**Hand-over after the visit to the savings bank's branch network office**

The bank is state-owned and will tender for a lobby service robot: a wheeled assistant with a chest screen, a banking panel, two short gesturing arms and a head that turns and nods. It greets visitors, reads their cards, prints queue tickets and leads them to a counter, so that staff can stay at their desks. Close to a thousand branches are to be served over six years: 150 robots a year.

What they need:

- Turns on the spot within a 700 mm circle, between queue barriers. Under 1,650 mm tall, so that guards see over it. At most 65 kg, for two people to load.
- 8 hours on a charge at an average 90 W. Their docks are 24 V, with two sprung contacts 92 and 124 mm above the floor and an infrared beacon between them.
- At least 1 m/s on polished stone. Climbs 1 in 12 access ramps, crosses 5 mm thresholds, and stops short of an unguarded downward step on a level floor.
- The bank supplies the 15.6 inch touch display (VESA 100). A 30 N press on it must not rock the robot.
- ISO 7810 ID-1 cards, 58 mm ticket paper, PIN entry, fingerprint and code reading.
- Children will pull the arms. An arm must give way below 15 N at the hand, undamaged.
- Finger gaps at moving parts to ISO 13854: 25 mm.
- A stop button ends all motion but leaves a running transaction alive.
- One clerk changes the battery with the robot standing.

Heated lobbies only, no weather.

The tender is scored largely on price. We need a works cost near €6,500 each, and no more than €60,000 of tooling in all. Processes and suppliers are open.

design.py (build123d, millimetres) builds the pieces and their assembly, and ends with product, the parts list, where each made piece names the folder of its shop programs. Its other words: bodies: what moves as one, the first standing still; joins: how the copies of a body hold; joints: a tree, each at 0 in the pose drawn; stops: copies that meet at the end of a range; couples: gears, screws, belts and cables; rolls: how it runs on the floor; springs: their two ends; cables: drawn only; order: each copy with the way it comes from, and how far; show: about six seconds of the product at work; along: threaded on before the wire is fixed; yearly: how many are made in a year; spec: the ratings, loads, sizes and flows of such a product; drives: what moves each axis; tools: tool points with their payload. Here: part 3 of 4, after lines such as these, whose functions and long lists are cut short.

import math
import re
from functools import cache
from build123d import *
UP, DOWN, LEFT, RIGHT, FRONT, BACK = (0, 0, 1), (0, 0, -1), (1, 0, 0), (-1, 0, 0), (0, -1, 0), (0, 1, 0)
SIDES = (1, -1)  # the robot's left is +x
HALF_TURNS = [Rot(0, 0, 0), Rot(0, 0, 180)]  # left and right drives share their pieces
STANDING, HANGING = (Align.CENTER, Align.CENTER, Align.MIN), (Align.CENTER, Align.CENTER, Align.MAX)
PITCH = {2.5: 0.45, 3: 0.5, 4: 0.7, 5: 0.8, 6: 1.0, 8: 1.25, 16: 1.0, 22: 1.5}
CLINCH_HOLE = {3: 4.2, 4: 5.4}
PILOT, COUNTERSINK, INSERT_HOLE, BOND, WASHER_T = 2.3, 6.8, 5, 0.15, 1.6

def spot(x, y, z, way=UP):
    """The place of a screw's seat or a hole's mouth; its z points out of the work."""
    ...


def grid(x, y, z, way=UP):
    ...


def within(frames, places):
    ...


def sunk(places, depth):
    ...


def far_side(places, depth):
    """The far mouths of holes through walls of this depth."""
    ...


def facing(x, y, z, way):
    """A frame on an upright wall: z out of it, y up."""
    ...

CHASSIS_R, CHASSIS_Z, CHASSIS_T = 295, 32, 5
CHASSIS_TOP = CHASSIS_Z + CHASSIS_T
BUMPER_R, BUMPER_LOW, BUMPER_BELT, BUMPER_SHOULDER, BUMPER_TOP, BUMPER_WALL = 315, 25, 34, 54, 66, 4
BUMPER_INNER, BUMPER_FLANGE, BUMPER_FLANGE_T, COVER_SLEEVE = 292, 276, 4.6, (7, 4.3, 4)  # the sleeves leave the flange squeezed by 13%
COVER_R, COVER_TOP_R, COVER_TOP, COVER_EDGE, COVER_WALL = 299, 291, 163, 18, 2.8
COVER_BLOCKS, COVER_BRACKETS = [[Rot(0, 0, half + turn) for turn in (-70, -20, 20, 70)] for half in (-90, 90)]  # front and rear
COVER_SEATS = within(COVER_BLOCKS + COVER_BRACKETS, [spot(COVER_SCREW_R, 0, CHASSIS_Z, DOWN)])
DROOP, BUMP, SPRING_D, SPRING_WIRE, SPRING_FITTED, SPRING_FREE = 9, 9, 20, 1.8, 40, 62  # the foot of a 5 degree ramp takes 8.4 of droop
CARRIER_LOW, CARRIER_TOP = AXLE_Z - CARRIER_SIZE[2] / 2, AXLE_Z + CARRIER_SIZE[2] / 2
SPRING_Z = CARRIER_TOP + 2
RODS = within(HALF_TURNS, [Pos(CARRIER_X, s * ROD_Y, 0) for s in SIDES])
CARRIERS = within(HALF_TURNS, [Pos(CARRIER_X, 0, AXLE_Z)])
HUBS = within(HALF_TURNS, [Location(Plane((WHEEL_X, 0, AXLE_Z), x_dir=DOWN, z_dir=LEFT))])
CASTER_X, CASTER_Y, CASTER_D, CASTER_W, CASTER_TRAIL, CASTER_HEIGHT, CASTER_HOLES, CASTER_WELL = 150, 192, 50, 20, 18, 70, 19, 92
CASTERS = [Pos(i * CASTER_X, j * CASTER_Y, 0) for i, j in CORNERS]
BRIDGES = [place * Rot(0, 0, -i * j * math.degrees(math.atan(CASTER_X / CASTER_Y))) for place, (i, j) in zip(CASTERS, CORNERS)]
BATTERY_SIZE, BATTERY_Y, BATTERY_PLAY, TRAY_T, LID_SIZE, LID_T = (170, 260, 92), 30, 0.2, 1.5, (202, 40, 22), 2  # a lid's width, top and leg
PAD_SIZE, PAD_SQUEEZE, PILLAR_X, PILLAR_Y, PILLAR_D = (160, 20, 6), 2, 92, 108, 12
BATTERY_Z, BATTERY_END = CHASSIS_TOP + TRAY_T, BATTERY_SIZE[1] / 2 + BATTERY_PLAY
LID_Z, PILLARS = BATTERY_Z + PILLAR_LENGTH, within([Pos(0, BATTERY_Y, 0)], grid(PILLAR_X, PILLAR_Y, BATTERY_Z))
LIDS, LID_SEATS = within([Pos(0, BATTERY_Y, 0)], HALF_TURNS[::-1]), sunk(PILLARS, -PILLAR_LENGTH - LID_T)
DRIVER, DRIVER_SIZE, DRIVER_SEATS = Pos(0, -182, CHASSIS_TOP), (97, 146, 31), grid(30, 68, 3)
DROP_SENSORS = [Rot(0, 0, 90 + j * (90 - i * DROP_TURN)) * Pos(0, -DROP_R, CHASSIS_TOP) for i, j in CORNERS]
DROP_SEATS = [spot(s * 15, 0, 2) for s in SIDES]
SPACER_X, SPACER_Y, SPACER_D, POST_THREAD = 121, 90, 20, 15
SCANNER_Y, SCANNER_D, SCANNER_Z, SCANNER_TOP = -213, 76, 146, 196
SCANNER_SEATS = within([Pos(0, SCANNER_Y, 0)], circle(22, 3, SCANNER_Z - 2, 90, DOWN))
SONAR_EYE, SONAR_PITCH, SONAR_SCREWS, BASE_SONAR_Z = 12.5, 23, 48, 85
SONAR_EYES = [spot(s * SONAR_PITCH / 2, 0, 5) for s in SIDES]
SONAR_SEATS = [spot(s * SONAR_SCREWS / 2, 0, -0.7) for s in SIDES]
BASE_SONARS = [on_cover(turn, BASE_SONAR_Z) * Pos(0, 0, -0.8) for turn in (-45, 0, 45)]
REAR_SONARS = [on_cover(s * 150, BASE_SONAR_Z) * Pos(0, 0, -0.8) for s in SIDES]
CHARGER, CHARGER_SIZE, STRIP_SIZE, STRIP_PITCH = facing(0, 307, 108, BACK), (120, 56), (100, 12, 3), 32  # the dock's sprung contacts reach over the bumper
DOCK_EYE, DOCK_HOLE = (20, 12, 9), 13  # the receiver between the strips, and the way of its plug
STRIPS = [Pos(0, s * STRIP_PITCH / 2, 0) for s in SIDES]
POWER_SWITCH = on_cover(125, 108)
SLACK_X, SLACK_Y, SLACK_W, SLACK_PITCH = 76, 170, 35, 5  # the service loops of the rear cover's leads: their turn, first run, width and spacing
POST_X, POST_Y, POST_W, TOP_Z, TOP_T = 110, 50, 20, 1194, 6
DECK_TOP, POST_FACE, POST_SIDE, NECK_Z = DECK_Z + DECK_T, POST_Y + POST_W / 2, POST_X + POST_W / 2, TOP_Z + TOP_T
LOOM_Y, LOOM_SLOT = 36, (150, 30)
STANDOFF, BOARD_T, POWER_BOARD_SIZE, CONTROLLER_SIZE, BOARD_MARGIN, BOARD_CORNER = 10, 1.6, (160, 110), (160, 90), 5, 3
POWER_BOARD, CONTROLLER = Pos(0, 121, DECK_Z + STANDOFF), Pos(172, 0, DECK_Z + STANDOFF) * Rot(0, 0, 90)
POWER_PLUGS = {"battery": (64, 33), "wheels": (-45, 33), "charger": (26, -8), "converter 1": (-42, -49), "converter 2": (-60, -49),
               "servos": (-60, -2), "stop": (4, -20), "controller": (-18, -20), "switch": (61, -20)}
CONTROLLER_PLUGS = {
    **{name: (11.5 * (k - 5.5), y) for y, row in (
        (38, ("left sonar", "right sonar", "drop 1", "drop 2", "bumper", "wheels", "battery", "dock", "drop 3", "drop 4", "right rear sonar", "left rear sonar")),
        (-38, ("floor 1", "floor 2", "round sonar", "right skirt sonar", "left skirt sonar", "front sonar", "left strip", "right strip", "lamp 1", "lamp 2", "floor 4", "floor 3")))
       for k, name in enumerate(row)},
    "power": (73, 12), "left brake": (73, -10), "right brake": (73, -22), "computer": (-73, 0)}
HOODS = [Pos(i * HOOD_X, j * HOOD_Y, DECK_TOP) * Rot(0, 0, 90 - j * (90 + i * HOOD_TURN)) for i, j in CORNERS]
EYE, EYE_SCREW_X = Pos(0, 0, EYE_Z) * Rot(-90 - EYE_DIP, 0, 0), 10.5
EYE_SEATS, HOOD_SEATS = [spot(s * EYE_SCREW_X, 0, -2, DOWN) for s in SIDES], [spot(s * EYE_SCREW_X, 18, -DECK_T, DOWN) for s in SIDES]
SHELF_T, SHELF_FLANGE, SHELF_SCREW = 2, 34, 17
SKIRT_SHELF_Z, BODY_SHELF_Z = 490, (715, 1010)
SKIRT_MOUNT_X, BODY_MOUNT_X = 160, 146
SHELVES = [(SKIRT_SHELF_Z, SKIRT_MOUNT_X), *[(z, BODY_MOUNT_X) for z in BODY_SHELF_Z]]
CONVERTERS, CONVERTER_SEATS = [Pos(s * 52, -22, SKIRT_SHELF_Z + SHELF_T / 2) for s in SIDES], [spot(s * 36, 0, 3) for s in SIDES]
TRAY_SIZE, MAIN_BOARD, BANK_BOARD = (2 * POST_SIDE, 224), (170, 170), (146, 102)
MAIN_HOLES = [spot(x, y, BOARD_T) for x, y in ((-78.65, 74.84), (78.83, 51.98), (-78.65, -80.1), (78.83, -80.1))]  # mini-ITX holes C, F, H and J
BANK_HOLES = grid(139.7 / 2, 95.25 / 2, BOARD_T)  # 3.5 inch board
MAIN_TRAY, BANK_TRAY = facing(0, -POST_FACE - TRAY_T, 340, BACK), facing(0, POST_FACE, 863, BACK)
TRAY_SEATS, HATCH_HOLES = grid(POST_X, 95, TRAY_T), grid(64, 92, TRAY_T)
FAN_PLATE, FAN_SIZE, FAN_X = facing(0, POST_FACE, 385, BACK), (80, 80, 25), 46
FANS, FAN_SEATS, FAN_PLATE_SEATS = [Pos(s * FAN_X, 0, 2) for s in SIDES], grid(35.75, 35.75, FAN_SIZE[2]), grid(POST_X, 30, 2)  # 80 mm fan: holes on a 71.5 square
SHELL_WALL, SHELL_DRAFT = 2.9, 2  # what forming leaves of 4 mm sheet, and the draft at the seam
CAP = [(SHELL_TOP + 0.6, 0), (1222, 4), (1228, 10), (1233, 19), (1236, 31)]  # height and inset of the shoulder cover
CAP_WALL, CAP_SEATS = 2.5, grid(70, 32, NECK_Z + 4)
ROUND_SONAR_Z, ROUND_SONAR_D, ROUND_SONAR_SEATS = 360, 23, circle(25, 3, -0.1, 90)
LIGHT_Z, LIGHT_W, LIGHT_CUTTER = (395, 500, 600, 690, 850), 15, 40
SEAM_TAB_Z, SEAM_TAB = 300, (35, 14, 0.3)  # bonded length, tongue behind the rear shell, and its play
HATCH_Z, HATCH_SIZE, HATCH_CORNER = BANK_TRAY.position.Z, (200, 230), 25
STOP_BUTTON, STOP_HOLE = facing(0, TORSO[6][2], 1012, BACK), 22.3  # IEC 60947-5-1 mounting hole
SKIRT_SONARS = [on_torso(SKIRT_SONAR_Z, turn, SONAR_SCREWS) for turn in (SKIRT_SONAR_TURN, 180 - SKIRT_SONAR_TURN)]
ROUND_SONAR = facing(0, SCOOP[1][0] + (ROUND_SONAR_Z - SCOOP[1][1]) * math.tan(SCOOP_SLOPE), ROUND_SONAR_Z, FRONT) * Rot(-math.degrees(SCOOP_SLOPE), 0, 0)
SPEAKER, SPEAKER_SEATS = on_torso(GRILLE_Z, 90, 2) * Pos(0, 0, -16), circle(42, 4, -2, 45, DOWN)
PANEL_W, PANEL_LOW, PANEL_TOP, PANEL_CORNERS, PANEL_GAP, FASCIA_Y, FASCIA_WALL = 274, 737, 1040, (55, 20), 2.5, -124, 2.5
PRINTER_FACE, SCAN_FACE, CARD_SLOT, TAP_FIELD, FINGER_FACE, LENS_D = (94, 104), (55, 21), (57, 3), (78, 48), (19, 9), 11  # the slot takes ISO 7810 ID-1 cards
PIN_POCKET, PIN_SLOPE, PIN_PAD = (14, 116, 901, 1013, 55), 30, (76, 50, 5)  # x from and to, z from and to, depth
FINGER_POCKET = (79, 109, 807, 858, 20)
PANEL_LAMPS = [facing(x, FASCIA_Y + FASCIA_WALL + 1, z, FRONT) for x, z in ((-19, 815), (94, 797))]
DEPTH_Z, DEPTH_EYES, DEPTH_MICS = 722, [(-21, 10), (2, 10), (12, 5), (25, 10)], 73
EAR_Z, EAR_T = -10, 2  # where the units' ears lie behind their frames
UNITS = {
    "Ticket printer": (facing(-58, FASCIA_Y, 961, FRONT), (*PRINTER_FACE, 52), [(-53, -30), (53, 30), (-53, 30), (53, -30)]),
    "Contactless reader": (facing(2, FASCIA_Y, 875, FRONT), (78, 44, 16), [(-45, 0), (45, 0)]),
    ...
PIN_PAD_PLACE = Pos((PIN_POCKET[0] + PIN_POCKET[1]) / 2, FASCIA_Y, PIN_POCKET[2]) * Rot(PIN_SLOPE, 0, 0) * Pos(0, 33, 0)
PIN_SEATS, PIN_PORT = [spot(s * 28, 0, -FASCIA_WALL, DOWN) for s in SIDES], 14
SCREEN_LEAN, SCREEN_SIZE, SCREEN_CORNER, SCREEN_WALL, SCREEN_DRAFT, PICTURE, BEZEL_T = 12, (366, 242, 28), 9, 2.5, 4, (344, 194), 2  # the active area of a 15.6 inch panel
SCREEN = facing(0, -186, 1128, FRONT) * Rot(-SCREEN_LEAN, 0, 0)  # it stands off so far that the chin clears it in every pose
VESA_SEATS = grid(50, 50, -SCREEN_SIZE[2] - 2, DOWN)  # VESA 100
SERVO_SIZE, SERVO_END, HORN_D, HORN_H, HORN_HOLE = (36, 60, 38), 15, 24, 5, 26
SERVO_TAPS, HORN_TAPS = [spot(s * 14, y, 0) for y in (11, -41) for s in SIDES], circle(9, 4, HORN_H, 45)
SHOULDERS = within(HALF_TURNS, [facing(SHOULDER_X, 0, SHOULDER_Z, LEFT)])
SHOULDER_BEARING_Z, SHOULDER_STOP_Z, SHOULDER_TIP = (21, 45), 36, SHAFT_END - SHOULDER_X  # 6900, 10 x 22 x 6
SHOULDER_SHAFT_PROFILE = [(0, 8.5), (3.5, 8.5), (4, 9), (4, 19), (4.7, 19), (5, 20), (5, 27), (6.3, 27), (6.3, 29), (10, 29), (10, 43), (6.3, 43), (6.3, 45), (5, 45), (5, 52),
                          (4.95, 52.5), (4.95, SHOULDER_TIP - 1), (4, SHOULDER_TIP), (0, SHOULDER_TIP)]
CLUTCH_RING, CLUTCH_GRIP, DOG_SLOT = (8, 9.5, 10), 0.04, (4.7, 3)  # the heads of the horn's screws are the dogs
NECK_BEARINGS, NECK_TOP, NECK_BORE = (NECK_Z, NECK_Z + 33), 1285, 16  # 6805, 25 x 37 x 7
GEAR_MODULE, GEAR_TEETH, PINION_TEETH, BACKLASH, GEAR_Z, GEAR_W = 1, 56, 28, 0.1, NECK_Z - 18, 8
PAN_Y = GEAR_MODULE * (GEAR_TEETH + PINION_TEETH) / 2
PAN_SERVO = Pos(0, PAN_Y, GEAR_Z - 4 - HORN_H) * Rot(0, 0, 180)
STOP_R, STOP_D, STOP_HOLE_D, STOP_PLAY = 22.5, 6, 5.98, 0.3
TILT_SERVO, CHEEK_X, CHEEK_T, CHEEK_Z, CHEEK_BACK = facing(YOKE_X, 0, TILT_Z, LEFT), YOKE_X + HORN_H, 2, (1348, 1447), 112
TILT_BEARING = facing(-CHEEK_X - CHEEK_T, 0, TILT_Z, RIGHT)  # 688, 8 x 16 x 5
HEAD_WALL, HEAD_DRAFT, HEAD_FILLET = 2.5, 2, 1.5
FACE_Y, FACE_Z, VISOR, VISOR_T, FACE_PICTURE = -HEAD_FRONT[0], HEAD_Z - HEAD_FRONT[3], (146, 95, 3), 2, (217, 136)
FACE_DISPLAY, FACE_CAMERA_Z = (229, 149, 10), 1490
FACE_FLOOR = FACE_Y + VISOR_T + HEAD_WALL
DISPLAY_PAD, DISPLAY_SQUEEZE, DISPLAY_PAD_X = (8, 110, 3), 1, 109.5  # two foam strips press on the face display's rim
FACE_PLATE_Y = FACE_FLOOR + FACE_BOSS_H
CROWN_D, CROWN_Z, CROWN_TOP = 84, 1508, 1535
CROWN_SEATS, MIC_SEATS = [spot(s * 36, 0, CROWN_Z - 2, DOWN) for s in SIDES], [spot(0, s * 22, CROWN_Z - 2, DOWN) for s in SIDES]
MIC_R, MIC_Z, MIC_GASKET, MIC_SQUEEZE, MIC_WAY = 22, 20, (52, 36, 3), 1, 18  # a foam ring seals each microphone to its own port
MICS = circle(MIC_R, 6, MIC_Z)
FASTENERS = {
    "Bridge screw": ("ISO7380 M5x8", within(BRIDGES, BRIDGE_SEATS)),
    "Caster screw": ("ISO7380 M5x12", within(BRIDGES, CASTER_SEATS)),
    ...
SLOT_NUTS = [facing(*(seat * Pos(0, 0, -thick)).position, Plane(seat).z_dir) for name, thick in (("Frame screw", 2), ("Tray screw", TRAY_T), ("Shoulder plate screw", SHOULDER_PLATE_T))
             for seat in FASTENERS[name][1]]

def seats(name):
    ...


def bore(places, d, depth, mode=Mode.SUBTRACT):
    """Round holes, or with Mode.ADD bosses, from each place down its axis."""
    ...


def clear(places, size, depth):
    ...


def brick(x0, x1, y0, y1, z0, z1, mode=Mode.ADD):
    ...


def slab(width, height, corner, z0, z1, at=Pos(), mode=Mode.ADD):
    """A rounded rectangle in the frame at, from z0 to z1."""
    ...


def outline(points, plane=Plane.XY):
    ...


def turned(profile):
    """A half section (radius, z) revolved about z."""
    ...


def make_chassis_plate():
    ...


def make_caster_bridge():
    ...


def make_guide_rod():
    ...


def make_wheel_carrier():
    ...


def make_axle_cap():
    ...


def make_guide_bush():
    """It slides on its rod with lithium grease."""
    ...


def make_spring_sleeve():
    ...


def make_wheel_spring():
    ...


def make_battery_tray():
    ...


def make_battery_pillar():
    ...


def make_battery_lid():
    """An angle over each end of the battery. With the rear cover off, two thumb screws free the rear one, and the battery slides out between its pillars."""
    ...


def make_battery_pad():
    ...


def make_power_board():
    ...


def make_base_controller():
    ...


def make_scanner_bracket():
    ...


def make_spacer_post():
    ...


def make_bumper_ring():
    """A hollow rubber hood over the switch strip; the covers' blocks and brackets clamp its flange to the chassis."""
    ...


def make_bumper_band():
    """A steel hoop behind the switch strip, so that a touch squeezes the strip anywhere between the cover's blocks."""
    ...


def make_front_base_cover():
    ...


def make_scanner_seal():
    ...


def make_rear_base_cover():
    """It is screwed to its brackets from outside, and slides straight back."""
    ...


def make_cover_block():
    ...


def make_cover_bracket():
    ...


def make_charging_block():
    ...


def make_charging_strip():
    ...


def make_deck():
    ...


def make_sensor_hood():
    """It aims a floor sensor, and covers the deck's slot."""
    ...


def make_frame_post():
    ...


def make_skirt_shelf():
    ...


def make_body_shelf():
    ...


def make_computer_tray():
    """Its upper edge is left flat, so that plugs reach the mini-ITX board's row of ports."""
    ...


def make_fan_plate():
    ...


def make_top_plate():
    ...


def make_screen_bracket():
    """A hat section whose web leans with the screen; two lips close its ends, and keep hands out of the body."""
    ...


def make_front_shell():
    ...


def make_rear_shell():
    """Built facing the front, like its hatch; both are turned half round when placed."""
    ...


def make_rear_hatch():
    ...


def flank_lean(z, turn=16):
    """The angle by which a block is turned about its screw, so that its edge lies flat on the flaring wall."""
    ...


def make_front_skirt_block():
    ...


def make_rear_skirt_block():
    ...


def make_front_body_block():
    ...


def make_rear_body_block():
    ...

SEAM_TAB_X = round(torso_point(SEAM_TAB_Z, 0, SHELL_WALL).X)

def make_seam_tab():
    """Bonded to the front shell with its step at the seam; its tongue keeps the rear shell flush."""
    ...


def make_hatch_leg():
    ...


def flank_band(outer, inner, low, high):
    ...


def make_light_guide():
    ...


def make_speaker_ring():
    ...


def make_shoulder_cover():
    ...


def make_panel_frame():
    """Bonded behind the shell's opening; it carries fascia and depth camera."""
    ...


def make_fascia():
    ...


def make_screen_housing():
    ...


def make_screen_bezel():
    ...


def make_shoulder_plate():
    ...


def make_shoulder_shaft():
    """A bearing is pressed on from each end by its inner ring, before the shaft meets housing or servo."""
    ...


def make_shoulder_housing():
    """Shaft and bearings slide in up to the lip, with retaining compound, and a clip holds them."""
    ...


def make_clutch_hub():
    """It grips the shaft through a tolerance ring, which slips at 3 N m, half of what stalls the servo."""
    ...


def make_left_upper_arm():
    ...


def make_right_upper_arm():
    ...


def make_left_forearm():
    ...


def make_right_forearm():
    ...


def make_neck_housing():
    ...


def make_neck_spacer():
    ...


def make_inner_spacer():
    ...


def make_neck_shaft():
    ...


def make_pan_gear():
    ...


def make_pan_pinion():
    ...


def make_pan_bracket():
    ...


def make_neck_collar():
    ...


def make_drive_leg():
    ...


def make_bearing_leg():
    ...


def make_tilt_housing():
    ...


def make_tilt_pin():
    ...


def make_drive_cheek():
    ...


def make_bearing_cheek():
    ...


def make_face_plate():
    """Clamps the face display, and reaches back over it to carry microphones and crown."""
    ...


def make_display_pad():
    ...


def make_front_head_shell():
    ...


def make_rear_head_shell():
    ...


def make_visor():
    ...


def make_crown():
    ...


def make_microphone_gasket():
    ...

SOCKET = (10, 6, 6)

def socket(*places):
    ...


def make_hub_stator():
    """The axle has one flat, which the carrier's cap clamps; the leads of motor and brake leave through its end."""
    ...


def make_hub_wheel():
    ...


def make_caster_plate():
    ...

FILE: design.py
def make_caster_fork():
    top, axle = CASTER_HEIGHT - 8.1, CASTER_D / 2
    with BuildPart() as fork:
        extrude(outline([(-14, top), (20, top), (CASTER_TRAIL + 7, axle - 6), (CASTER_TRAIL - 7, axle - 6), (-14, top - 10)], Plane.YZ), CASTER_W / 2 + 2.5, both=True)
        brick(-CASTER_W / 2 - 0.2, CASTER_W / 2 + 0.2, -50, 50, 0, top - 6, Mode.SUBTRACT)
        bore([spot(CASTER_W / 2 + 1, CASTER_TRAIL, axle, LEFT)], 6, CASTER_W + 2, Mode.ADD)
        bore([spot(0, 0, top)], 10.1, 6)
    return fork.part


def make_caster_wheel():
    with BuildPart() as wheel:
        Cylinder(CASTER_D / 2, CASTER_W)
        fillet(wheel.edges().filter_by(GeomType.CIRCLE), 4)
        Cylinder(3.05, CASTER_W, mode=Mode.SUBTRACT)
    return wheel.part


BATTERY_PLUGS = [spot(s * 34, BATTERY_SIZE[1] / 2, 60, BACK) for s in SIDES]  # power and data


def make_battery():
    with BuildPart() as pack:
        Box(*BATTERY_SIZE, align=STANDING)
        fillet(pack.edges(), 4)
        socket(*BATTERY_PLUGS)
    return pack.part


DRIVER_PLUGS = [spot(x, 50, DRIVER_SIZE[2]) for x in (36, 12, -12, -36)]


def make_wheel_driver():
    with BuildPart() as driver:
        slab(*DRIVER_SIZE[:2], 3, 0, 3)
        slab(DRIVER_SIZE[0], DRIVER_SIZE[1] - 22, 2, 3, DRIVER_SIZE[2])
        clear(DRIVER_SEATS, 4, 3)
        socket(*DRIVER_PLUGS)
    return driver.part


def make_drop_sensor():
    with BuildPart() as sensor:
        slab(38, 12, 3, 0, 2)
        slab(20, 12, 2, 2, 12)
        clear(DROP_SEATS, 3, 2)
        socket(spot(0, 0, 12))
    return sensor.part


EYE_BACK = spot(0, 0, -10, DOWN)


def make_floor_sensor():
    with BuildPart() as sensor:
        slab(2 * EYE_SCREW_X + 7, 10, 2, -2, 0)
        slab(14, 10, 1, -10, -2)
        bore([spot(s * 2.5, 0, 0) for s in SIDES], 3.5, 0.5)
        clear(EYE_SEATS, 3, 2)
        socket(EYE_BACK)
    return sensor.part


DOCK_BACK = spot(0, 0, -DOCK_EYE[2], DOWN)


def make_dock_receiver():
    with BuildPart() as receiver:
        slab(*DOCK_EYE[:2], 1, -DOCK_EYE[2], 0)
        bore([spot(s * 5, 0, 0) for s in SIDES], 5, 0.5)
        socket(DOCK_BACK)
    return receiver.part


def make_thumb_screw():
    with BuildPart() as screw:
        turned([(0, -10), (1.9, -10), (2.5, -9.4), (2.5, 0), (5, 0), (5, 7.5), (10, 7.5), (10, 11.5), (0, 11.5)])
    return screw.part


SCANNER_PLUG, SCANNER_TAPS = spot(0, SCANNER_D / 2 - 6.5, 7, BACK), within([Pos(0, -SCANNER_Y, -SCANNER_Z)], sunk(SCANNER_SEATS, 2))


def make_laser_scanner():
    r, height = SCANNER_D / 2, SCANNER_TOP - SCANNER_Z
    with BuildPart() as scanner:
        turned([(0, 0), (r - 6, 0), (r - 6, 13), (r, 13), (r, 22), (r - 3, 28), (r - 5, height - 3), (r - 8, height), (0, height)])
        bore(SCANNER_TAPS, 3, 6)
        socket(SCANNER_PLUG)
    return scanner.part


SONAR_BACK, SONAR_TAPS = spot(0, 0, -18, DOWN), sunk(SONAR_SEATS, 2.8)


def make_sonar():
    with BuildPart() as sonar:
        slab(SONAR_SCREWS + 6, 18, 3, -18, -8)
        bore(sunk(SONAR_EYES, 5), SONAR_EYE - 0.6, 8, Mode.ADD)
        bore(SONAR_TAPS, 5, 6, Mode.ADD)
        bore(SONAR_TAPS, 3, 7)
        socket(SONAR_BACK)
    return sonar.part


ROUND_SONAR_BACK, ROUND_SONAR_TAPS = spot(0, 0, -28, DOWN), sunk(ROUND_SONAR_SEATS, SHELL_WALL - 0.1)


def make_round_sonar():
    with BuildPart() as sonar:
        turned([(0, 0), (ROUND_SONAR_D / 2 - 0.3, 0), (ROUND_SONAR_D / 2 - 0.3, -SHELL_WALL), (30, -SHELL_WALL), (30, -10), (15, -10), (15, -28), (0, -28)])
        bore(ROUND_SONAR_TAPS, 3, 8)
        socket(ROUND_SONAR_BACK)
    return sonar.part


def make_bumper_switch():
    inner = BUMPER_INNER + BUMPER_WALL
    with BuildPart() as strip:
        turned([(inner + 0.1, CHASSIS_TOP + 2), (inner + 13, CHASSIS_TOP + 2), (inner + 13, BUMPER_SHOULDER - 3), (inner + 0.1, BUMPER_SHOULDER - 3)])
    return strip.part


def make_power_switch():
    with BuildPart() as switch:
        turned([(0, 3), (6, 3), (6, 2), (9, 2), (9.5, 0), (8, 0), (8, -16), (7, -16), (7, -30), (0, -30)])
    return switch.part


def make_stop_button():
    with BuildPart() as button:
        turned([(0, 27), (12, 26), (19, 23), (20, 20), (20, 15), (11, 13), (11, 8), (15, 8), (15, 0), (11, 0), (11, -18), (10, -18), (10, -42), (0, -42)])
    return button.part


def panel_nut(size):
    with BuildPart() as nut:
        with BuildSketch():
            RegularPolygon(size / 2 + 2.5, 6, major_radius=False)
            Circle(size / 2, mode=Mode.SUBTRACT)
        extrude(amount=-4)
    return nut.part


def make_slot_nut():
    with BuildPart() as nut:
        half = [(2.9, -0.6), (2.9, -1.8), (5.1, -1.8), (5.1, -3.3), (3.2, -5.2)]
        extrude(outline(half + [(-x, z) for x, z in half[::-1]], Plane.XZ), 5, both=True)
        bore([Pos()], 5, 6)
    return nut.part


def make_grommet():
    width, height = LOOM_SLOT
    with BuildPart() as grommet:
        slab(width + 6, height + 6, height, 0, 2)
        slab(width, height, height, -5, 0)
        slab(width - 4, height - 4, height, -5, 2, mode=Mode.SUBTRACT)
    return grommet.part


def make_head_grommet():
    with BuildPart() as grommet:
        turned([(7, -3), (MIC_WAY / 2, -3), (MIC_WAY / 2, 0), (11, 0), (11, 1.5), (7, 1.5)])
    return grommet.part


PORT_PITCH, PORT_INSET = 15, 8


def computer_plugs(size, count, sides=SIDES):
    """Upright sockets along the board's upper edge, then along its lower edge."""
    return [spot((k - (count - 1) / 2) * PORT_PITCH, j * (size[1] / 2 - PORT_INSET), BOARD_T) for j in sides for k in range(count)]


MAIN_PORTS = [Pos(k * PORT_PITCH, MAIN_BOARD[1] / 2 - SOCKET[2], BOARD_T + SOCKET[1] / 2) * Rot(-90, 0, 0) for k in range(-5, 6)]  # they lie in the board's plane


def computer(size, holes, plugs):
    with BuildPart() as board:
        slab(*size, 3, 0, BOARD_T)
        bore(holes, 3.2, BOARD_T)
        slab(size[0] - 50, size[1] - 50, 2, BOARD_T, 7)
        with Locations((0, 0, 7)), GridLocations(7, 1, (size[0] - 56) // 7, 1):
            Box(1.5, size[1] - 54, 18, align=STANDING)
        socket(*plugs)
    return board.part


CONVERTER_PLUGS = [spot(x, 14, 26) for x in (-20, 0, 20)]  # the 24 V input and two 12 V outputs


def make_converter():
    with BuildPart() as converter:
        slab(82, 20, 4, 0, 3)
        slab(60, 60, 3, 0, 26)
        clear(CONVERTER_SEATS, 4, 3)
        socket(*CONVERTER_PLUGS)
    return converter.part


def make_fan():
    with BuildPart() as fan:
        slab(*FAN_SIZE[:2], 4, 0, FAN_SIZE[2])
        bore([spot(0, 0, FAN_SIZE[2])], FAN_SIZE[0] - 4, FAN_SIZE[2])
        Cylinder(16, FAN_SIZE[2] - 2, align=STANDING)
        with Locations((0, 0, 1)):
            Box(FAN_SIZE[0] - 2, 4, 2)
        with Locations((0, 0, 13)), PolarLocations(25, 7):
            Box(22, 18, 1.2, rotation=(45, 0, 0))
        clear(FAN_SEATS, 4, FAN_SIZE[2])
    return fan.part


def make_speaker():
    with BuildPart() as speaker:
        turned([(0, -12), (33, 0), (46, 0), (46, -2), (36, -2), (22, -20), (22, -34), (0, -34)])
        clear(SPEAKER_SEATS, 3, 2)
        socket(spot(0, 0, -34, DOWN))
    return speaker.part


def make_light_strip():
    with BuildPart() as strip:
        extrude(flank_band(6.1, 8.1, LIGHT_Z[0] + 5, LIGHT_Z[-1] - 5), 5, BACK, both=True)
    return strip.part


def make_antenna():
    with BuildPart() as antenna:
        slab(14, 44, 2, -1, 0)
    return antenna.part


def unit_body(name, front=-4):
    """A unit's case behind the panel, with its ears and socket."""
    _, (width, height, depth), ears = UNITS[name]
    slab(width, height, 2, -depth, front)
    for x, y in ears:
        across = abs(x) > width / 2
        brick(x + math.copysign(4, x), 0, y - 4, y + 4, EAR_Z, EAR_Z - EAR_T) if across else brick(x - 4, x + 4, y + math.copysign(4, y), 0, EAR_Z, EAR_Z - EAR_T)
    clear([spot(x, y, EAR_Z) for x, y in ears], 3, EAR_T)
    socket(spot(0, 0, -depth, DOWN))


def make_ticket_printer():
    with BuildPart() as printer:
        unit_body("Ticket printer", 0.5)
        slab(60, 2, 0.5, -8, 1, Pos(0, 28), Mode.SUBTRACT)  # slot for 58 mm paper
        slab(28, 8, 2, -2, 1, Pos(0, 40), Mode.SUBTRACT)
        bore([spot(0, 48, 1.5)], 4, 2, Mode.ADD)
    return printer.part


def make_contactless_reader():
    with BuildPart() as reader:
        unit_body("Contactless reader")
    return reader.part


def make_code_scanner():
    with BuildPart() as scanner:
        unit_body("Code scanner")
        slab(*SCAN_FACE, SCAN_FACE[1] / 2, -4, 0)
        bore([spot(s * 12, 0, 0) for s in SIDES], 6, 1)
    return scanner.part


def make_card_reader():
    with BuildPart() as reader:
        unit_body("Card reader", -3)
        slab(55, 1.2, 0.3, -70, 0, mode=Mode.SUBTRACT)
    return reader.part


def make_fingerprint_reader():
    with BuildPart() as reader:
        unit_body("Fingerprint reader")
        slab(*FINGER_FACE, 1, -4, FINGER_POCKET[4] - 2)
    return reader.part


def make_panel_camera():
    with BuildPart() as camera:
        unit_body("Panel camera")
        bore([Pos()], LENS_D, 4, Mode.ADD)
    return camera.part


def make_depth_camera():
    with BuildPart() as camera:
        unit_body("Depth camera")
        for x, d in DEPTH_EYES:
            bore([spot(x, 0, 9)], d - 0.6, 13, Mode.ADD)
    return camera.part


PIN_TAPS = sunk(PIN_SEATS, FASCIA_WALL)


def make_pin_pad():
    with BuildPart() as pad:
        slab(*PIN_PAD[:2], 3, 0, PIN_PAD[2])
        with Locations((0, 0, PIN_PAD[2])), GridLocations(17, 11.5, 4, 4):
            Box(14, 9, 1.2, align=STANDING)
        bore(PIN_TAPS, 3, 4.5)
        socket(spot(0, 0, 0, DOWN))
    return pad.part


VESA_TAPS = sunk(VESA_SEATS, 2 + SCREEN_WALL)


def make_chest_display():
    back = SCREEN_WALL - SCREEN_SIZE[2]
    with BuildPart() as display:
        slab(*PICTURE, 0.3, -BEZEL_T - 0.1, 0)
        slab(352, 216, 2, -12, -BEZEL_T - 0.1)
        slab(240, 150, 6, back, -12)
        bore(VESA_TAPS, 4, 8)
        socket(spot(0, 0, back, DOWN))
    return display.part


def make_face_display():
    with BuildPart() as display:
        slab(*FACE_DISPLAY[:2], 2, -FACE_DISPLAY[2], 0)
        for side in SIDES:  # the back is sunk between rim and controller
            slab(66, 126, 3, -FACE_DISPLAY[2], 3 - FACE_DISPLAY[2], Pos(side * 72, 0), Mode.SUBTRACT)
        slab(FACE_PICTURE[0] + 1.6, FACE_PICTURE[1] + 1.6, 2, 0, HEAD_WALL - 0.3)
        socket(spot(0, 0, -FACE_DISPLAY[2], DOWN))
    return display.part


FACE_CAMERA_TAPS = [spot(s * 12, 0, -FACE_DISPLAY[2], DOWN) for s in SIDES]


def make_face_camera():
    with BuildPart() as camera:
        slab(32, 14, 2, -FACE_DISPLAY[2], -2)
        bore([spot(0, 0, 2)], 8, 4, Mode.ADD)
        bore(FACE_CAMERA_TAPS, 3, 6)
        bore([spot(0, 0, -FACE_DISPLAY[2] - 4, DOWN)], 7, 4, Mode.ADD)
    return camera.part


MIC_TAPS, MIC_PLUG = within([Pos(0, 0, 2 - CROWN_Z)], MIC_SEATS), spot(0, 0, MIC_Z - 4, DOWN)


def make_microphone_array():
    with BuildPart() as array:
        bore([spot(0, 0, MIC_Z)], 58, 4, Mode.ADD)
        bore(MICS, 1, 1)
        bore(MIC_TAPS, 6, MIC_Z - 4, Mode.ADD)
        bore(MIC_TAPS, 3, 6)
        socket(MIC_PLUG)
    return array.part


SERVO_PLUGS = [spot(s * 8, -32, -SERVO_SIZE[2], DOWN) for s in SIDES]


def make_servo_case():
    with BuildPart() as case:
        slab(*SERVO_SIZE[:2], 2, -SERVO_SIZE[2], 0, Pos(0, SERVO_END - SERVO_SIZE[1] / 2))
        bore([Pos()], 10.1, 10)
        bore(SERVO_TAPS, 3, 7)
        with Locations(*SERVO_PLUGS):
            Box(*SOCKET[:2], 2, align=STANDING)
    return case.part


def make_servo_horn():
    with BuildPart() as horn:
        turned([(0, -9.9), (5, -9.9), (5, 0.1), (HORN_D / 2, 0.1), (HORN_D / 2, HORN_H), (0, HORN_H)])
        bore(HORN_TAPS, 2.5, HORN_H)
    return horn.part


def make_circlip():
    with BuildPart() as clip:
        turned([(11.95, 0), (14.8, 0), (14.8, -1.2), (11.95, -1.2)])
        brick(-1.5, 1.5, 0, 20, -2, 1, Mode.SUBTRACT)
    return clip.part


def make_shoulder_clip():
    with BuildPart() as clip:
        turned([(9.2, 0), (11.5, 0), (11.5, -1), (9.2, -1)])
        brick(-2, 2, 0, 20, -2, 1, Mode.SUBTRACT)
    return clip.part


def make_tolerance_ring():
    inside, outside, width = CLUTCH_RING[0] - CLUTCH_GRIP, CLUTCH_RING[1] + CLUTCH_GRIP, CLUTCH_RING[2]
    with BuildPart() as ring:
        turned([(inside / 2, 0), (outside / 2, 0), (outside / 2, width), (inside / 2, width)])
    return ring.part


def make_cover_sleeve():
    outside, inside, length = COVER_SLEEVE
    with BuildPart() as sleeve:
        turned([(inside / 2, 0), (outside / 2, 0), (outside / 2, length), (inside / 2, length)])
    return sleeve.part


def make_stop_pin():
    with BuildPart() as pin:
        Cylinder(STOP_D / 2, 16, align=STANDING)
        chamfer(pin.edges().filter_by(GeomType.CIRCLE), 0.5)
    return pin.part


def make_lamp():
    with BuildPart() as lamp:
        turned([(0, 0), (1.9, 0), (1.9, 1), (1.5, 1), (1.5, 3.7), (1, 4.8), (0, 5.2)])
        brick(-1.5, 1.5, -0.25, 0.25, -4, 0)
    return lamp.part


BEARINGS = {"6805": (25, 37, 7), "6900": (10, 22, 6), "688": (8, 16, 5)}


def bearing_ring(name, outer):
    d, big, width = BEARINGS[name]
    part = d / 2 + 0.16 * (big - d)
    r0, r1 = (part + 0.05, big / 2) if outer else (d / 2, part)
    with BuildPart() as ring:
        turned([(r0, 0), (r1, 0), (r1, width), (r0, width)])
        chamfer(ring.edges().filter_by(GeomType.CIRCLE).group_by(SortBy.RADIUS)[-1 if outer else 0], 0.3)
    return ring.part


@cache
def fastener(standard):
    kind, d, length = re.fullmatch(r"(\w+) M?([\d.]+)x?([\d.]*)", standard).groups()
    d, length = float(d), float(length or 0)
    shank = [(0, -length), (0.39 * d, -length), (d / 2, 0.12 * d - length)]
    cap, pan = {2.5: 2.25, 3: 2.75, 4: 3.5, 5: 4.25, 6: 5}.get(d), [(d / 2, 0), (2.78, 0), (2.78, 1.2), (1.7, 2.4), (0, 2.4)]
    flats, hexagon, nut = {4: (7, 2.9, 5), 5: (8, 4.4, 6.2), 8: (13, 6.4, 9.2)}.get(d, (0, 0, 0))
    body, tall = {3: (6.3, 1.5), 4: (7.9, 2)}.get(d, (0, 0))
    profile = {
        "ISO4762": lambda: [*shank, (d / 2, 0), (cap, 0), (cap, 0.9 * d), (cap - 0.1 * d, d), (0, d)],
        "ISO7380": lambda: [*shank, (d / 2, 0), (0.9 * d, 0), (0.9 * d, 0.1 * d), (0.72 * d, 0.36 * d), (0.4 * d, 0.55 * d), (0, 0.55 * d)],
        "ISO10642": lambda: [*shank, (d / 2, -0.62 * d), (1.12 * d, 0), (0, 0)],
        "ISO7045": lambda: [*shank, *pan],
        "TAPPING": lambda: [(0, -length), (0.3, -length), (d / 2, 0.8 * d - length), *pan],
        "ISO4026": lambda: [*shank, (d / 2, 0), (0, 0)],
        "ISO7089": lambda: [(0.53 * d, 0), (d, 0), (d, WASHER_T), (0.53 * d, WASHER_T)],
        "CLINCH": lambda: [(d / 2, -0.9), (CLINCH_HOLE[d] / 2, -0.9), (CLINCH_HOLE[d] / 2, 0), (body / 2, 0), (body / 2, tall), (d / 2, tall)],
        "INSERT": lambda: [(d / 2, -length), (d / 2 + 0.5, -length), (d / 2 + 0.5, 0), (d / 2, 0)],
        "STANDOFF": lambda: [(d / 2, 0), (2.1, 0), (2.1, length), (d / 2, length)],
        "ISO10511": lambda: [(d / 2, 0), (0.47 * flats, 0), (0.47 * flats, hexagon + 0.3), (0.4 * flats, nut), (d / 2, nut)],
    }[kind]()
    with BuildPart() as piece:
        turned(profile)
        top = max(z for _, z in profile)
        if kind == "ISO10511":
            with BuildSketch():
                RegularPolygon(flats / 2, 6, major_radius=False)
                Circle(d / 2, mode=Mode.SUBTRACT)
            extrude(amount=hexagon)
        elif kind in ("ISO4762", "ISO7380", "ISO10642", "ISO4026"):
            with BuildSketch(Plane.XY.offset(top)):
                RegularPolygon({"ISO4762": 0.4, "ISO4026": 0.25}.get(kind, 0.31) * d, 6, major_radius=False)
            extrude(amount=-0.4 * d, mode=Mode.SUBTRACT)
        elif kind in ("ISO7045", "TAPPING"):
            brick(-1.3, 1.3, -0.3, 0.3, top - 1.3, top, Mode.SUBTRACT)
            brick(-0.3, 0.3, -1.3, 1.3, top - 1.3, top, Mode.SUBTRACT)
    return piece.part


# ================================================================ assembly

def at(places, piece):
    return [place * piece for place in places]


def fitted(name):
    return at(seats(name), fastener(FASTENERS[name][0]))


def blocks(z, way, levels=(0,)):
    """A block and its copy turned over, for the front (-1) or rear (1) shell."""
    return [Pos(0, 0, z + level) * Rot(0, 0, 180 * (way < 0)) * Rot(0, turn, 0) for level in levels for turn in (0, 180)]


def skirt_blocks(z, way, pivot=SKIRT_MOUNT_X, turn=16):
    return [place * Pos(pivot, 0, 0) * Rot(0, -side * flank_lean(z, turn), 0) * Pos(-pivot, 0, 0) for place, side in zip(blocks(z, way), SIDES)]


SERVOS = [*SHOULDERS, PAN_SERVO, TILT_SERVO]
SHOULDER_BEARINGS = within(SHOULDERS, [Pos(0, 0, z) for z in SHOULDER_BEARING_Z])
GROMMETS = [Pos(0, LOOM_Y, z) for z in (DECK_TOP, *[z + SHELF_T / 2 for z, _ in SHELVES])]
ANTENNAS = [Pos(s * 96, 0, CAP[-1][0] - CAP_WALL - 0.05) for s in SIDES]
FACE, FACE_CAMERA = facing(0, FACE_FLOOR, FACE_Z, FRONT), facing(0, FACE_PLATE_Y - FACE_DISPLAY[2], FACE_CAMERA_Z, FRONT)
MAIN_COMPUTER, BANK_COMPUTER = sunk([MAIN_TRAY, BANK_TRAY], -STANDOFF)

if __name__ == "__main__":
    assembly = Compound(children=[
        Pos() * make_chassis_plate(),  # Chassis plate-1
        *at(BRIDGES, make_caster_bridge()),  # Caster bridge
        *at(BRIDGES, make_caster_plate()),  # Caster plate
        *at(CASTERS, make_caster_fork()),  # Caster fork
        *at(within(CASTERS, [spot(0, CASTER_TRAIL, CASTER_D / 2, LEFT)]), make_caster_wheel()),  # Caster wheel
        *at(sunk(RODS, -CHASSIS_TOP), make_guide_rod()),  # Guide rod
        *at(CARRIERS, make_wheel_carrier()),  # Wheel carrier
        *at(CARRIERS, make_axle_cap()),  # Axle cap
        *at(sunk(RODS, -CARRIER_TOP), make_guide_bush()),  # Guide bush
        *at(sunk(RODS, -SPRING_Z), make_wheel_spring()),  # Wheel spring
        *at(sunk(RODS, -SPRING_Z - SPRING_FITTED), make_spring_sleeve()),  # Spring sleeve
        *at(HUBS, make_hub_stator()),  # Hub motor axle
        *at(HUBS, make_hub_wheel()),  # Hub motor wheel
        Pos() * make_battery_tray(),  # Battery tray-1
        Pos(0, BATTERY_Y, BATTERY_Z) * make_battery(),  # Battery-1
        *at(PILLARS, make_battery_pillar()),  # Battery pillar
        *at(within(LIDS, [Pos(0, PILLAR_Y, LID_Z - PAD_SIZE[2])]), make_battery_pad()),  # Battery pad
        *at(LIDS, make_battery_lid()),  # Battery lid
        *at(LID_SEATS[2:], make_thumb_screw()),  # Thumb screw
        POWER_BOARD * make_power_board(),  # Power board-1
        CONTROLLER * make_base_controller(),  # Base controller-1
        DRIVER * make_wheel_driver(),  # Wheel driver-1
        *at(DROP_SENSORS, make_drop_sensor()),  # Drop sensor
        *at(HOODS, make_sensor_hood()),  # Sensor hood
        *at(within(HOODS, [EYE]), make_floor_sensor()),  # Floor sensor
        Pos() * make_scanner_bracket(),  # Scanner bracket-1
        Pos(0, SCANNER_Y, SCANNER_Z) * make_laser_scanner(),  # Laser scanner-1
        *at(grid(SPACER_X, SPACER_Y, CHASSIS_TOP), make_spacer_post()),  # Spacer post
        Pos() * make_bumper_ring(),  # Bumper ring-1
        COVER_BRACKETS[1] * make_bumper_band(),  # Bumper band-1

        *at(far_side(COVER_SEATS, CHASSIS_T), make_cover_sleeve()),  # Cover sleeve
        Pos() * make_bumper_switch(),  # Bumper switch-1
        Pos() * make_front_base_cover(),  # Front base cover-1
        Pos(0, SCANNER_Y, COVER_TOP) * make_scanner_seal(),  # Scanner seal-1
        Pos() * make_rear_base_cover(),  # Rear base cover-1
        *at(COVER_BLOCKS, make_cover_block()),  # Cover block
        *at(COVER_BRACKETS, make_cover_bracket()),  # Cover bracket
        *at(BASE_SONARS + SKIRT_SONARS + REAR_SONARS, make_sonar()),  # Sonar
        Pos() * make_charging_block(),  # Charging block-1
        *at(within([CHARGER], STRIPS), make_charging_strip()),  # Charging strip
        CHARGER * make_dock_receiver(),  # Dock receiver-1
        POWER_SWITCH * make_power_switch(),  # Power switch-1
        POWER_SWITCH * Pos(0, 0, -COVER_WALL - 0.2) * panel_nut(16),  # Power switch nut-1
        Pos() * make_deck(),  # Deck-1
        *at(grid(POST_X, POST_Y, DECK_TOP), make_frame_post()),  # Frame post
        *at(SLOT_NUTS, make_slot_nut()),  # Slot nut
        Pos(0, 0, SKIRT_SHELF_Z) * make_skirt_shelf(),  # Skirt shelf-1
        *at([Pos(0, 0, z) for z in BODY_SHELF_Z], make_body_shelf()),  # Body shelf
        *at(GROMMETS, make_grommet()),  # Grommet
        *at([MAIN_TRAY, BANK_TRAY], make_computer_tray()),  # Computer tray
        MAIN_COMPUTER * computer(MAIN_BOARD, MAIN_HOLES, MAIN_PORTS + computer_plugs(MAIN_BOARD, 9, [-1])),  # Main computer-1
        BANK_COMPUTER * computer(BANK_BOARD, BANK_HOLES, computer_plugs(BANK_BOARD, 7)),  # Banking computer-1
        *at(CONVERTERS, make_converter()),  # Converter
        FAN_PLATE * make_fan_plate(),  # Fan plate-1
        *at(within([FAN_PLATE], FANS), make_fan()),  # Fan
        Pos() * make_top_plate(),  # Top plate-1
        Pos() * make_screen_bracket(),  # Screen bracket-1
        Pos() * make_front_shell(),  # Front shell-1
        HALF_TURNS[1] * make_rear_shell(),  # Rear shell-1
        HALF_TURNS[1] * make_rear_hatch(),  # Rear hatch-1
        *at(skirt_blocks(SKIRT_SHELF_Z + SHELF_SCREW, -1), make_front_skirt_block()),  # Front skirt block
        *at(skirt_blocks(SKIRT_SHELF_Z - SHELF_SCREW, 1), make_rear_skirt_block()),  # Rear skirt block
        *at(blocks(SHELF_SCREW, -1, BODY_SHELF_Z), make_front_body_block()),  # Front body block
        *at(blocks(-SHELF_SCREW, 1, BODY_SHELF_Z), make_rear_body_block()),  # Rear body block
        *at(blocks(HATCH_Z, 1, [tap.position.Y for tap in HATCH_HOLES[::2]]), make_hatch_leg()),  # Hatch leg
        *at(skirt_blocks(SEAM_TAB_Z, -1, SEAM_TAB_X, 4), make_seam_tab()),  # Seam tab
        *at(HALF_TURNS, make_light_guide()),  # Light guide
        *at(HALF_TURNS, make_light_strip()),  # Light strip
        Pos() * make_speaker_ring(),  # Speaker ring-1
        SPEAKER * make_speaker(),  # Speaker-1
        ROUND_SONAR * make_round_sonar(),  # Round sonar-1
        STOP_BUTTON * make_stop_button(),  # Stop button-1
        STOP_BUTTON * Pos(0, 0, -SHELL_WALL - 0.05) * panel_nut(22),  # Stop button nut-1
        Pos() * make_shoulder_cover(),  # Shoulder cover-1
        *at(ANTENNAS, make_antenna()),  # Antenna
        Pos() * make_panel_frame(),  # Panel frame-1
        Pos() * make_fascia(),  # Fascia-1
        UNITS["Ticket printer"][0] * make_ticket_printer(),  # Ticket printer-1
        UNITS["Contactless reader"][0] * make_contactless_reader(),  # Contactless reader-1
        UNITS["Code scanner"][0] * make_code_scanner(),  # Code scanner-1
        UNITS["Card reader"][0] * make_card_reader(),  # Card reader-1
        UNITS["Fingerprint reader"][0] * make_fingerprint_reader(),  # Fingerprint reader-1
        UNITS["Panel camera"][0] * make_panel_camera(),  # Panel camera-1
        UNITS["Depth camera"][0] * make_depth_camera(),  # Depth camera-1
        PIN_PAD_PLACE * make_pin_pad(),  # PIN pad-1
        *at(PANEL_LAMPS, make_lamp()),  # Panel lamp
        SCREEN * make_screen_housing(),  # Screen housing-1
        SCREEN * make_screen_bezel(),  # Screen bezel-1
        SCREEN * make_chest_display(),  # Chest display-1
        *at(SERVOS, make_servo_case()),  # Servo case
        *at(SERVOS, make_servo_horn()),  # Servo horn
        *at(SHOULDERS, make_shoulder_plate()),  # Shoulder plate
        *at(SHOULDERS, make_shoulder_shaft()),  # Shoulder shaft
        *at(SHOULDERS, make_shoulder_housing()),  # Shoulder housing
        *at(SHOULDER_BEARINGS, bearing_ring("6900", False)),  # Shoulder bearing inner
        *at(SHOULDER_BEARINGS, bearing_ring("6900", True)),  # Shoulder bearing outer
        *at(SHOULDER_BEARINGS[::2], make_shoulder_clip()),  # Shoulder clip
        *at(sunk(SHOULDERS, -SHOULDER_SHAFT_PROFILE[0][1]), make_tolerance_ring()),  # Tolerance ring
        *at(SHOULDERS, make_clutch_hub()),  # Clutch hub
        Pos() * make_left_upper_arm(),  # Left upper arm-1
        Pos() * make_right_upper_arm(),  # Right upper arm-1
        Pos() * make_left_forearm(),  # Left forearm-1
        Pos() * make_right_forearm(),  # Right forearm-1
        Pos(0, 0, NECK_Z) * make_neck_housing(),  # Neck housing-1
        Pos(0, 0, NECK_Z) * make_neck_spacer(),  # Neck spacer-1
        Pos(0, 0, NECK_Z) * make_inner_spacer(),  # Inner spacer-1
        Pos(0, 0, NECK_Z) * make_neck_shaft(),  # Neck shaft-1
        *at([Pos(0, 0, z) for z in NECK_BEARINGS], bearing_ring("6805", False)),  # Neck bearing inner
        *at([Pos(0, 0, z) for z in NECK_BEARINGS], bearing_ring("6805", True)),  # Neck bearing outer
        Pos(0, 0, GEAR_Z) * make_pan_gear(),  # Pan gear-1
        Pos(0, -STOP_R, GEAR_Z) * make_stop_pin(),  # Stop pin-1
        Pos(0, 0, GEAR_Z - 10) * make_circlip(),  # Circlip-1
        Pos(0, PAN_Y, GEAR_Z) * Rot(0, 0, 180 / PINION_TEETH) * make_pan_pinion(),  # Pan pinion-1
        Pos() * make_pan_bracket(),  # Pan bracket-1
        Pos() * make_neck_collar(),  # Neck collar-1
        Pos() * make_drive_leg(),  # Drive leg-1
        Pos() * make_bearing_leg(),  # Bearing leg-1
        TILT_BEARING * make_tilt_housing(),  # Tilt housing-1
        TILT_BEARING * make_tilt_pin(),  # Tilt pin-1
        TILT_BEARING * bearing_ring("688", False),  # Tilt bearing inner-1
        TILT_BEARING * bearing_ring("688", True),  # Tilt bearing outer-1
        Pos() * make_drive_cheek(),  # Drive cheek-1
        Pos() * make_bearing_cheek(),  # Bearing cheek-1
        Pos() * make_face_plate(),  # Face plate-1
        *at([facing(s * DISPLAY_PAD_X, FACE_PLATE_Y, FACE_Z, FRONT) for s in SIDES], make_display_pad()),  # Display pad
        Pos() * make_front_head_shell(),  # Front head shell-1
        Pos() * make_rear_head_shell(),  # Rear head shell-1
        FACE * Pos(0, 0, HEAD_WALL + 0.05) * make_visor(),  # Visor-1
        FACE * make_face_display(),  # Face display-1
        FACE_CAMERA * make_face_camera(),  # Face camera-1
        Pos(0, 0, CROWN_Z) * make_microphone_array(),  # Microphone array-1
        Pos(0, 0, CROWN_Z + MIC_Z) * make_microphone_gasket(),  # Microphone gasket-1
        Pos(0, 0, CROWN_Z) * make_head_grommet(),  # Head grommet-1
        Pos(0, 0, CROWN_Z) * make_crown(),  # Crown-1
        *fitted("Bridge screw"),  # Bridge screw
        *fitted("Caster screw"),  # Caster screw
        *fitted("Caster nut"),  # Caster nut
        *fitted("Rod washer"),  # Rod washer
        *fitted("Rod screw"),  # Rod screw
        *fitted("Rod nut"),  # Rod nut
        *fitted("Axle screw"),  # Axle screw
        *fitted("Pillar screw"),  # Pillar screw
        *fitted("Lid screw"),  # Lid screw
        *fitted("Standoff"),  # Standoff
        *fitted("Board screw"),  # Board screw
        *fitted("Driver screw"),  # Driver screw
        *fitted("Drop sensor screw"),  # Drop sensor screw
        *fitted("Floor sensor screw"),  # Floor sensor screw
        *fitted("Hood screw"),  # Hood screw
        *fitted("Scanner screw"),  # Scanner screw
        *fitted("Scanner bracket screw"),  # Scanner bracket screw
        *fitted("Spacer screw"),  # Spacer screw
        *fitted("Cover insert"),  # Cover insert
        *fitted("Cover screw"),  # Cover screw
        *fitted("Rear cover screw"),  # Rear cover screw
        *fitted("Base sonar screw"),  # Base sonar screw
        *fitted("Rear sonar screw"),  # Rear sonar screw
        *fitted("Strip insert"),  # Strip insert
        *fitted("Strip screw"),  # Strip screw
        *fitted("Deck screw"),  # Deck screw
        *fitted("Post foot screw"),  # Post foot screw
        *fitted("Post top screw"),  # Post top screw
        *fitted("Frame screw"),  # Frame screw
        *fitted("Tray screw"),  # Tray screw
        *fitted("Computer screw"),  # Computer screw
        *fitted("Converter nut"),  # Converter nut
        *fitted("Converter screw"),  # Converter screw
        *fitted("Fan nut"),  # Fan nut
        *fitted("Fan screw"),  # Fan screw
        *fitted("Shell insert"),  # Shell insert
        *fitted("Front shell screw"),  # Front shell screw
        *fitted("Shelf nut"),  # Shelf nut
        *fitted("Rear shell screw"),  # Rear shell screw
        *fitted("Hatch nut"),  # Hatch nut
        *fitted("Hatch screw"),  # Hatch screw
        *fitted("Skirt sonar screw"),  # Skirt sonar screw
        *fitted("Speaker screw"),  # Speaker screw
        *fitted("Depth camera screw"),  # Depth camera screw
        *fitted("Unit screw"),  # Unit screw
        *fitted("PIN pad screw"),  # PIN pad screw
        *fitted("Panel insert"),  # Panel insert
        *fitted("Panel screw"),  # Panel screw
        *fitted("VESA screw"),  # VESA screw
        *fitted("Shoulder servo screw"),  # Shoulder servo screw
        *fitted("Shoulder horn screw"),  # Shoulder horn screw
        *fitted("Shoulder stop screw"),  # Shoulder stop screw
        *fitted("Shoulder housing screw"),  # Shoulder housing screw
        *fitted("Shoulder plate screw"),  # Shoulder plate screw
        *fitted("Arm screw"),  # Arm screw
        *fitted("Neck screw"),  # Neck screw
        *fitted("Gear set screw"),  # Gear set screw
        *fitted("Pan servo screw"),  # Pan servo screw
        *fitted("Pinion screw"),  # Pinion screw
        *fitted("Pan bracket screw"),  # Pan bracket screw
        *fitted("Cover cap screw"),  # Cover cap screw
        *fitted("Yoke screw"),  # Yoke screw
        *fitted("Tilt servo screw"),  # Tilt servo screw
        *fitted("Tilt horn screw"),  # Tilt horn screw
        *fitted("Tilt housing screw"),  # Tilt housing screw
        *fitted("Tilt pin screw"),  # Tilt pin screw
        *fitted("Tilt pin nut"),  # Tilt pin nut
        *fitted("Tilt stop screw"),  # Tilt stop screw
        *fitted("Tilt stop nut"),  # Tilt stop nut
        *fitted("Face camera screw"),  # Face camera screw
        *fitted("Microphone screw"),  # Microphone screw
        *fitted("Face screw"),  # Face screw
        *fitted("Crown screw"),  # Crown screw
        *fitted("Face plate nut"),  # Face plate nut
        *fitted("Cheek screw"),  # Cheek screw
        *fitted("Cheek nut"),  # Cheek nut
        *fitted("Head screw"),  # Head screw
    ])


# ================================================================ product

def copies(name, *numbers):
    """The copies of a piece by their numbers; all of a fastener, or the only one of another piece, if none is given."""
    return [f"{name}-{k}" for k in numbers or range(1, len(seats(name)) + 1 if name in FASTENERS else 2)]


def each(*names):
    return [copy for name in names for copy in copies(name)]


def share(name, k, parts):
    """The copies of a fastener that belong to the kth of several like units."""
    count = len(seats(name)) // parts
    return copies(name)[count * (k - 1):count * k]


def way_of(place, sign=1):
    return [round(sign * v, 6) + 0.0 for v in Plane(place).z_dir]


def point_of(place, out=0.0):
    return tuple(round(v, 2) + 0.0 for v in (place * Pos(0, 0, out)).position)


def put(what, way=None, travel=60):
    what = what if isinstance(what, list) else [what] if what.startswith("@") else copies(what)
    return [{"put": what, **({"from": list(way), "travel": travel} if way else {})}]


def driven(name, only=None, travel=32, sign=1):
    """Steps that drive these fasteners, one step for each direction."""
    ways = {}
    for copy, place in zip(copies(name), seats(name)):
        if only is None or copy in only:
            ways.setdefault(tuple(way_of(place, sign)), []).append(copy)
    return [step for way, group in ways.items() for step in put(group, way, travel)]


def aside(name, *steps):
    return [{"group": name, "steps": sum(steps, [])}]


def made(material, finish):
    return {"material": material, "finish": finish}


def bought(what, finish, grams, taps=(), size=3, depth=6, male=False):
    threads = [{"male": male, "d": size, "pitch": PITCH[size], "from": point_of(tap), "to": point_of(tap, -depth)} for tap in taps]
    return {"bought": what, "finish": finish, "grams": grams, **({"threads": threads} if threads else {})}


def lead(d, *points, finish="black rubber"):
    """A cable from point to point, with bends of four diameters' radius; a body's name among the points holds for those after it."""
    body, corners, through = "base", [], []
    for point in points:
        if isinstance(point, str):
            body = point
        else:
            corners.append((body, Vector(point)))
    ways = [(b[1] - a[1]).normalized() for a, b in zip(corners, corners[1:])]
    for k, (body, corner) in enumerate(corners):
        before, after = ways[max(k - 1, 0)], ways[min(k, len(ways) - 1)]
        back = 4 * d * math.tan(math.radians(before.get_angle(after) / 2))
        for point, way in [(corner - before * back, before), (corner + after * back, after)] if back > 0.3 else [(corner, after)]:
            through.append([body, [round(v, 2) for v in point], [round(v, 4) for v in way]])
    return {"d": d, "finish": finish, "through": through}


def shifted(dx, *points):
    return [(x + dx, y, z) for x, y, z in points]


def out_of(place, reach, height=SOCKET[2]):
    """A socket's mouth, and a point straight in front of it."""
    return point_of(place, height), point_of(place, height + reach)


def up_from(board, plug, z):
    x, y, top = point_of(board * Pos(*plug), BOARD_T)
    return (x, y, top), (x, y, z)


def power(name, z, *lane):
    """A plug of the power board, its lead's rise to z, and its way across to a lane of the loom."""
    return *up_from(POWER_BOARD, POWER_PLUGS[name], z), *([(*lane, z)] if lane else [])


def control(name, z, *lane):
    """A plug of the base controller, its lead's rise to z, and its way between the posts to a lane of the loom."""
    plug, top = up_from(CONTROLLER, CONTROLLER_PLUGS[name], z)
    return plug, top, *([(POST_X, top[1] / 7, z), (*lane, z)] if lane else [])


def down(way, z=150):
    """On through the deck, to the level between the battery and the cover's top."""
    return *way, (*way[-1][:2], z)


def service_loop(x, k, top):
    """The kth of the loops that lie on the chassis behind the battery, so that the rear cover comes off with its leads plugged in."""
    y, z, turn = SLACK_Y + k * SLACK_PITCH, CHASSIS_TOP + (k + 1) * SLACK_PITCH, -math.copysign(SLACK_X, x)
    return (x, y, 150), (x, y, z), (turn, y, z), (turn, y + SLACK_W, z), (x, y + SLACK_W, z), (x, y + SLACK_W, top)


def main_port(x, y, z=452):
    """A port in the main computer's upper row, and its cable's way across to the loom."""
    mouth = point_of(MAIN_COMPUTER * MAIN_PORTS[5 - x // PORT_PITCH], SOCKET[2])
    return mouth, (x, mouth[1], z), (min(x, 66), y, z)


def main_socket(x, y):
    """A socket in the main computer's lower row, and the point where its cable turns to rise or fall."""
    z = MAIN_TRAY.position.Z - MAIN_BOARD[1] / 2 + PORT_INSET
    return (x, MAIN_COMPUTER.position.Y + BOARD_T + SOCKET[2], z), (x, y, z)


def bank_socket(x, upper, y):
    """A socket of the banking computer, and its cable's way under the tray to y."""
    z, behind, low = BANK_TRAY.position.Z + (1 if upper else -1) * (BANK_BOARD[1] / 2 - PORT_INSET), 116 if upper else 98, 735 if upper else 743
    return (x, BANK_COMPUTER.position.Y + BOARD_T + SOCKET[2], z), (x, behind, z), (x, behind, low), (x, y, low)


def converter(k, plug, z):
    x, y, top = point_of(CONVERTERS[k] * CONVERTER_PLUGS[plug], SOCKET[2])
    return (x, y, top), (x, y, z)


def unit_lead(name, x, y):
    frame, (_, _, depth), _ = UNITS[name]
    mouth = point_of(frame, -depth - SOCKET[2])
    return lead(3, *bank_socket(x, False, y), (mouth[0], y, mouth[2]), mouth)


def servo_plug(k, plug, reach):
    return out_of(SERVOS[k] * SERVO_PLUGS[plug], reach, 2)


def battery_plug(k, z):
    mouth, clear_of = out_of(Pos(0, BATTERY_Y, BATTERY_Z) * BATTERY_PLUGS[k], 26)
    return (*clear_of[:2], z), clear_of, mouth


def caster_steps(k):
    return aside(f"caster {k}", put(copies("Caster bridge", k)), put([f"Caster {part}-{k}" for part in ("plate", "fork", "wheel")], DOWN),
                 driven("Caster screw", share("Caster screw", k, 4), 14), driven("Caster nut", share("Caster nut", k, 4))) + put(f"@caster {k}", UP, 90)


def carrier_steps(k):
    return aside(f"carrier {k}", put(copies("Wheel carrier", k)), put(copies("Guide bush", 2 * k - 1, 2 * k), UP)) + put(f"@carrier {k}", UP, 160)


def shoulder_steps(k):
    out, back = way_of(SHOULDERS[k - 1]), way_of(SHOULDERS[k - 1], -1)
    mine = lambda name: driven(name, share(name, k, 2))
    bearing = lambda n, way: put([f"Shoulder bearing inner-{n}", f"Shoulder bearing outer-{n}"], way, 102)
    return [*aside(f"shaft {k}", put(copies("Shoulder shaft", k)), bearing(2 * k - 1, back), bearing(2 * k, out)),
            *aside(f"spindle {k}", put(copies("Shoulder housing", k)), put(f"@shaft {k}", back, 142), put(copies("Shoulder clip", k), back), mine("Shoulder stop screw"),
                   put(copies("Tolerance ring", k), back), put(copies("Clutch hub", k), back)),
            *aside(f"shoulder {k}", put(copies("Shoulder plate", k)), put([f"Servo case-{k}", f"Servo horn-{k}"], back), mine("Shoulder servo screw"), mine("Shoulder horn screw"),
                   put(f"@spindle {k}", out), mine("Shoulder housing screw")), *put(f"@shoulder {k}", out, 100)]


def sonar_steps(k, frame):
    return put(copies("Sonar", k), way_of(frame, -1), 30)


def tray_steps(k, name, first, *nuts):
    return aside(name, put(copies("Computer tray", k)), put(copies("Standoff", *range(first, first + 4)), FRONT, 20), *nuts, put(name, BACK, 40),
                 driven("Computer screw", share("Computer screw", k, 2)))


def shelf_steps(k, copy, travel, *more):
    return aside(f"shelf {k}", put([copy]), driven("Shelf nut", share("Shelf nut", k, 3), 10), put(copies("Grommet", k + 1), UP), *more) + put(f"@shelf {k}", UP, travel)


def cheek_nuts(k):
    return driven("Cheek nut", share("Cheek nut", k, 2), 10)


STRONG_STEEL = made("mild steel S235", "zinc steel")
STEEL, FRAME, ALLOY, SHEET_ALLOY = made("steel DC01", "zinc steel"), made("mild steel S235", "dark grey paint"), made("aluminium 6061-T6", "aluminium"), made("aluminium 5052-H32", "aluminium")
SKIN, NYLON_SKIN, BLOCK, BLACK_NYLON = made("ABS", "white paint"), made("PA12", "white paint"), made("ABS", "#d8d4c8 plastic"), made("PA12", "black plastic")
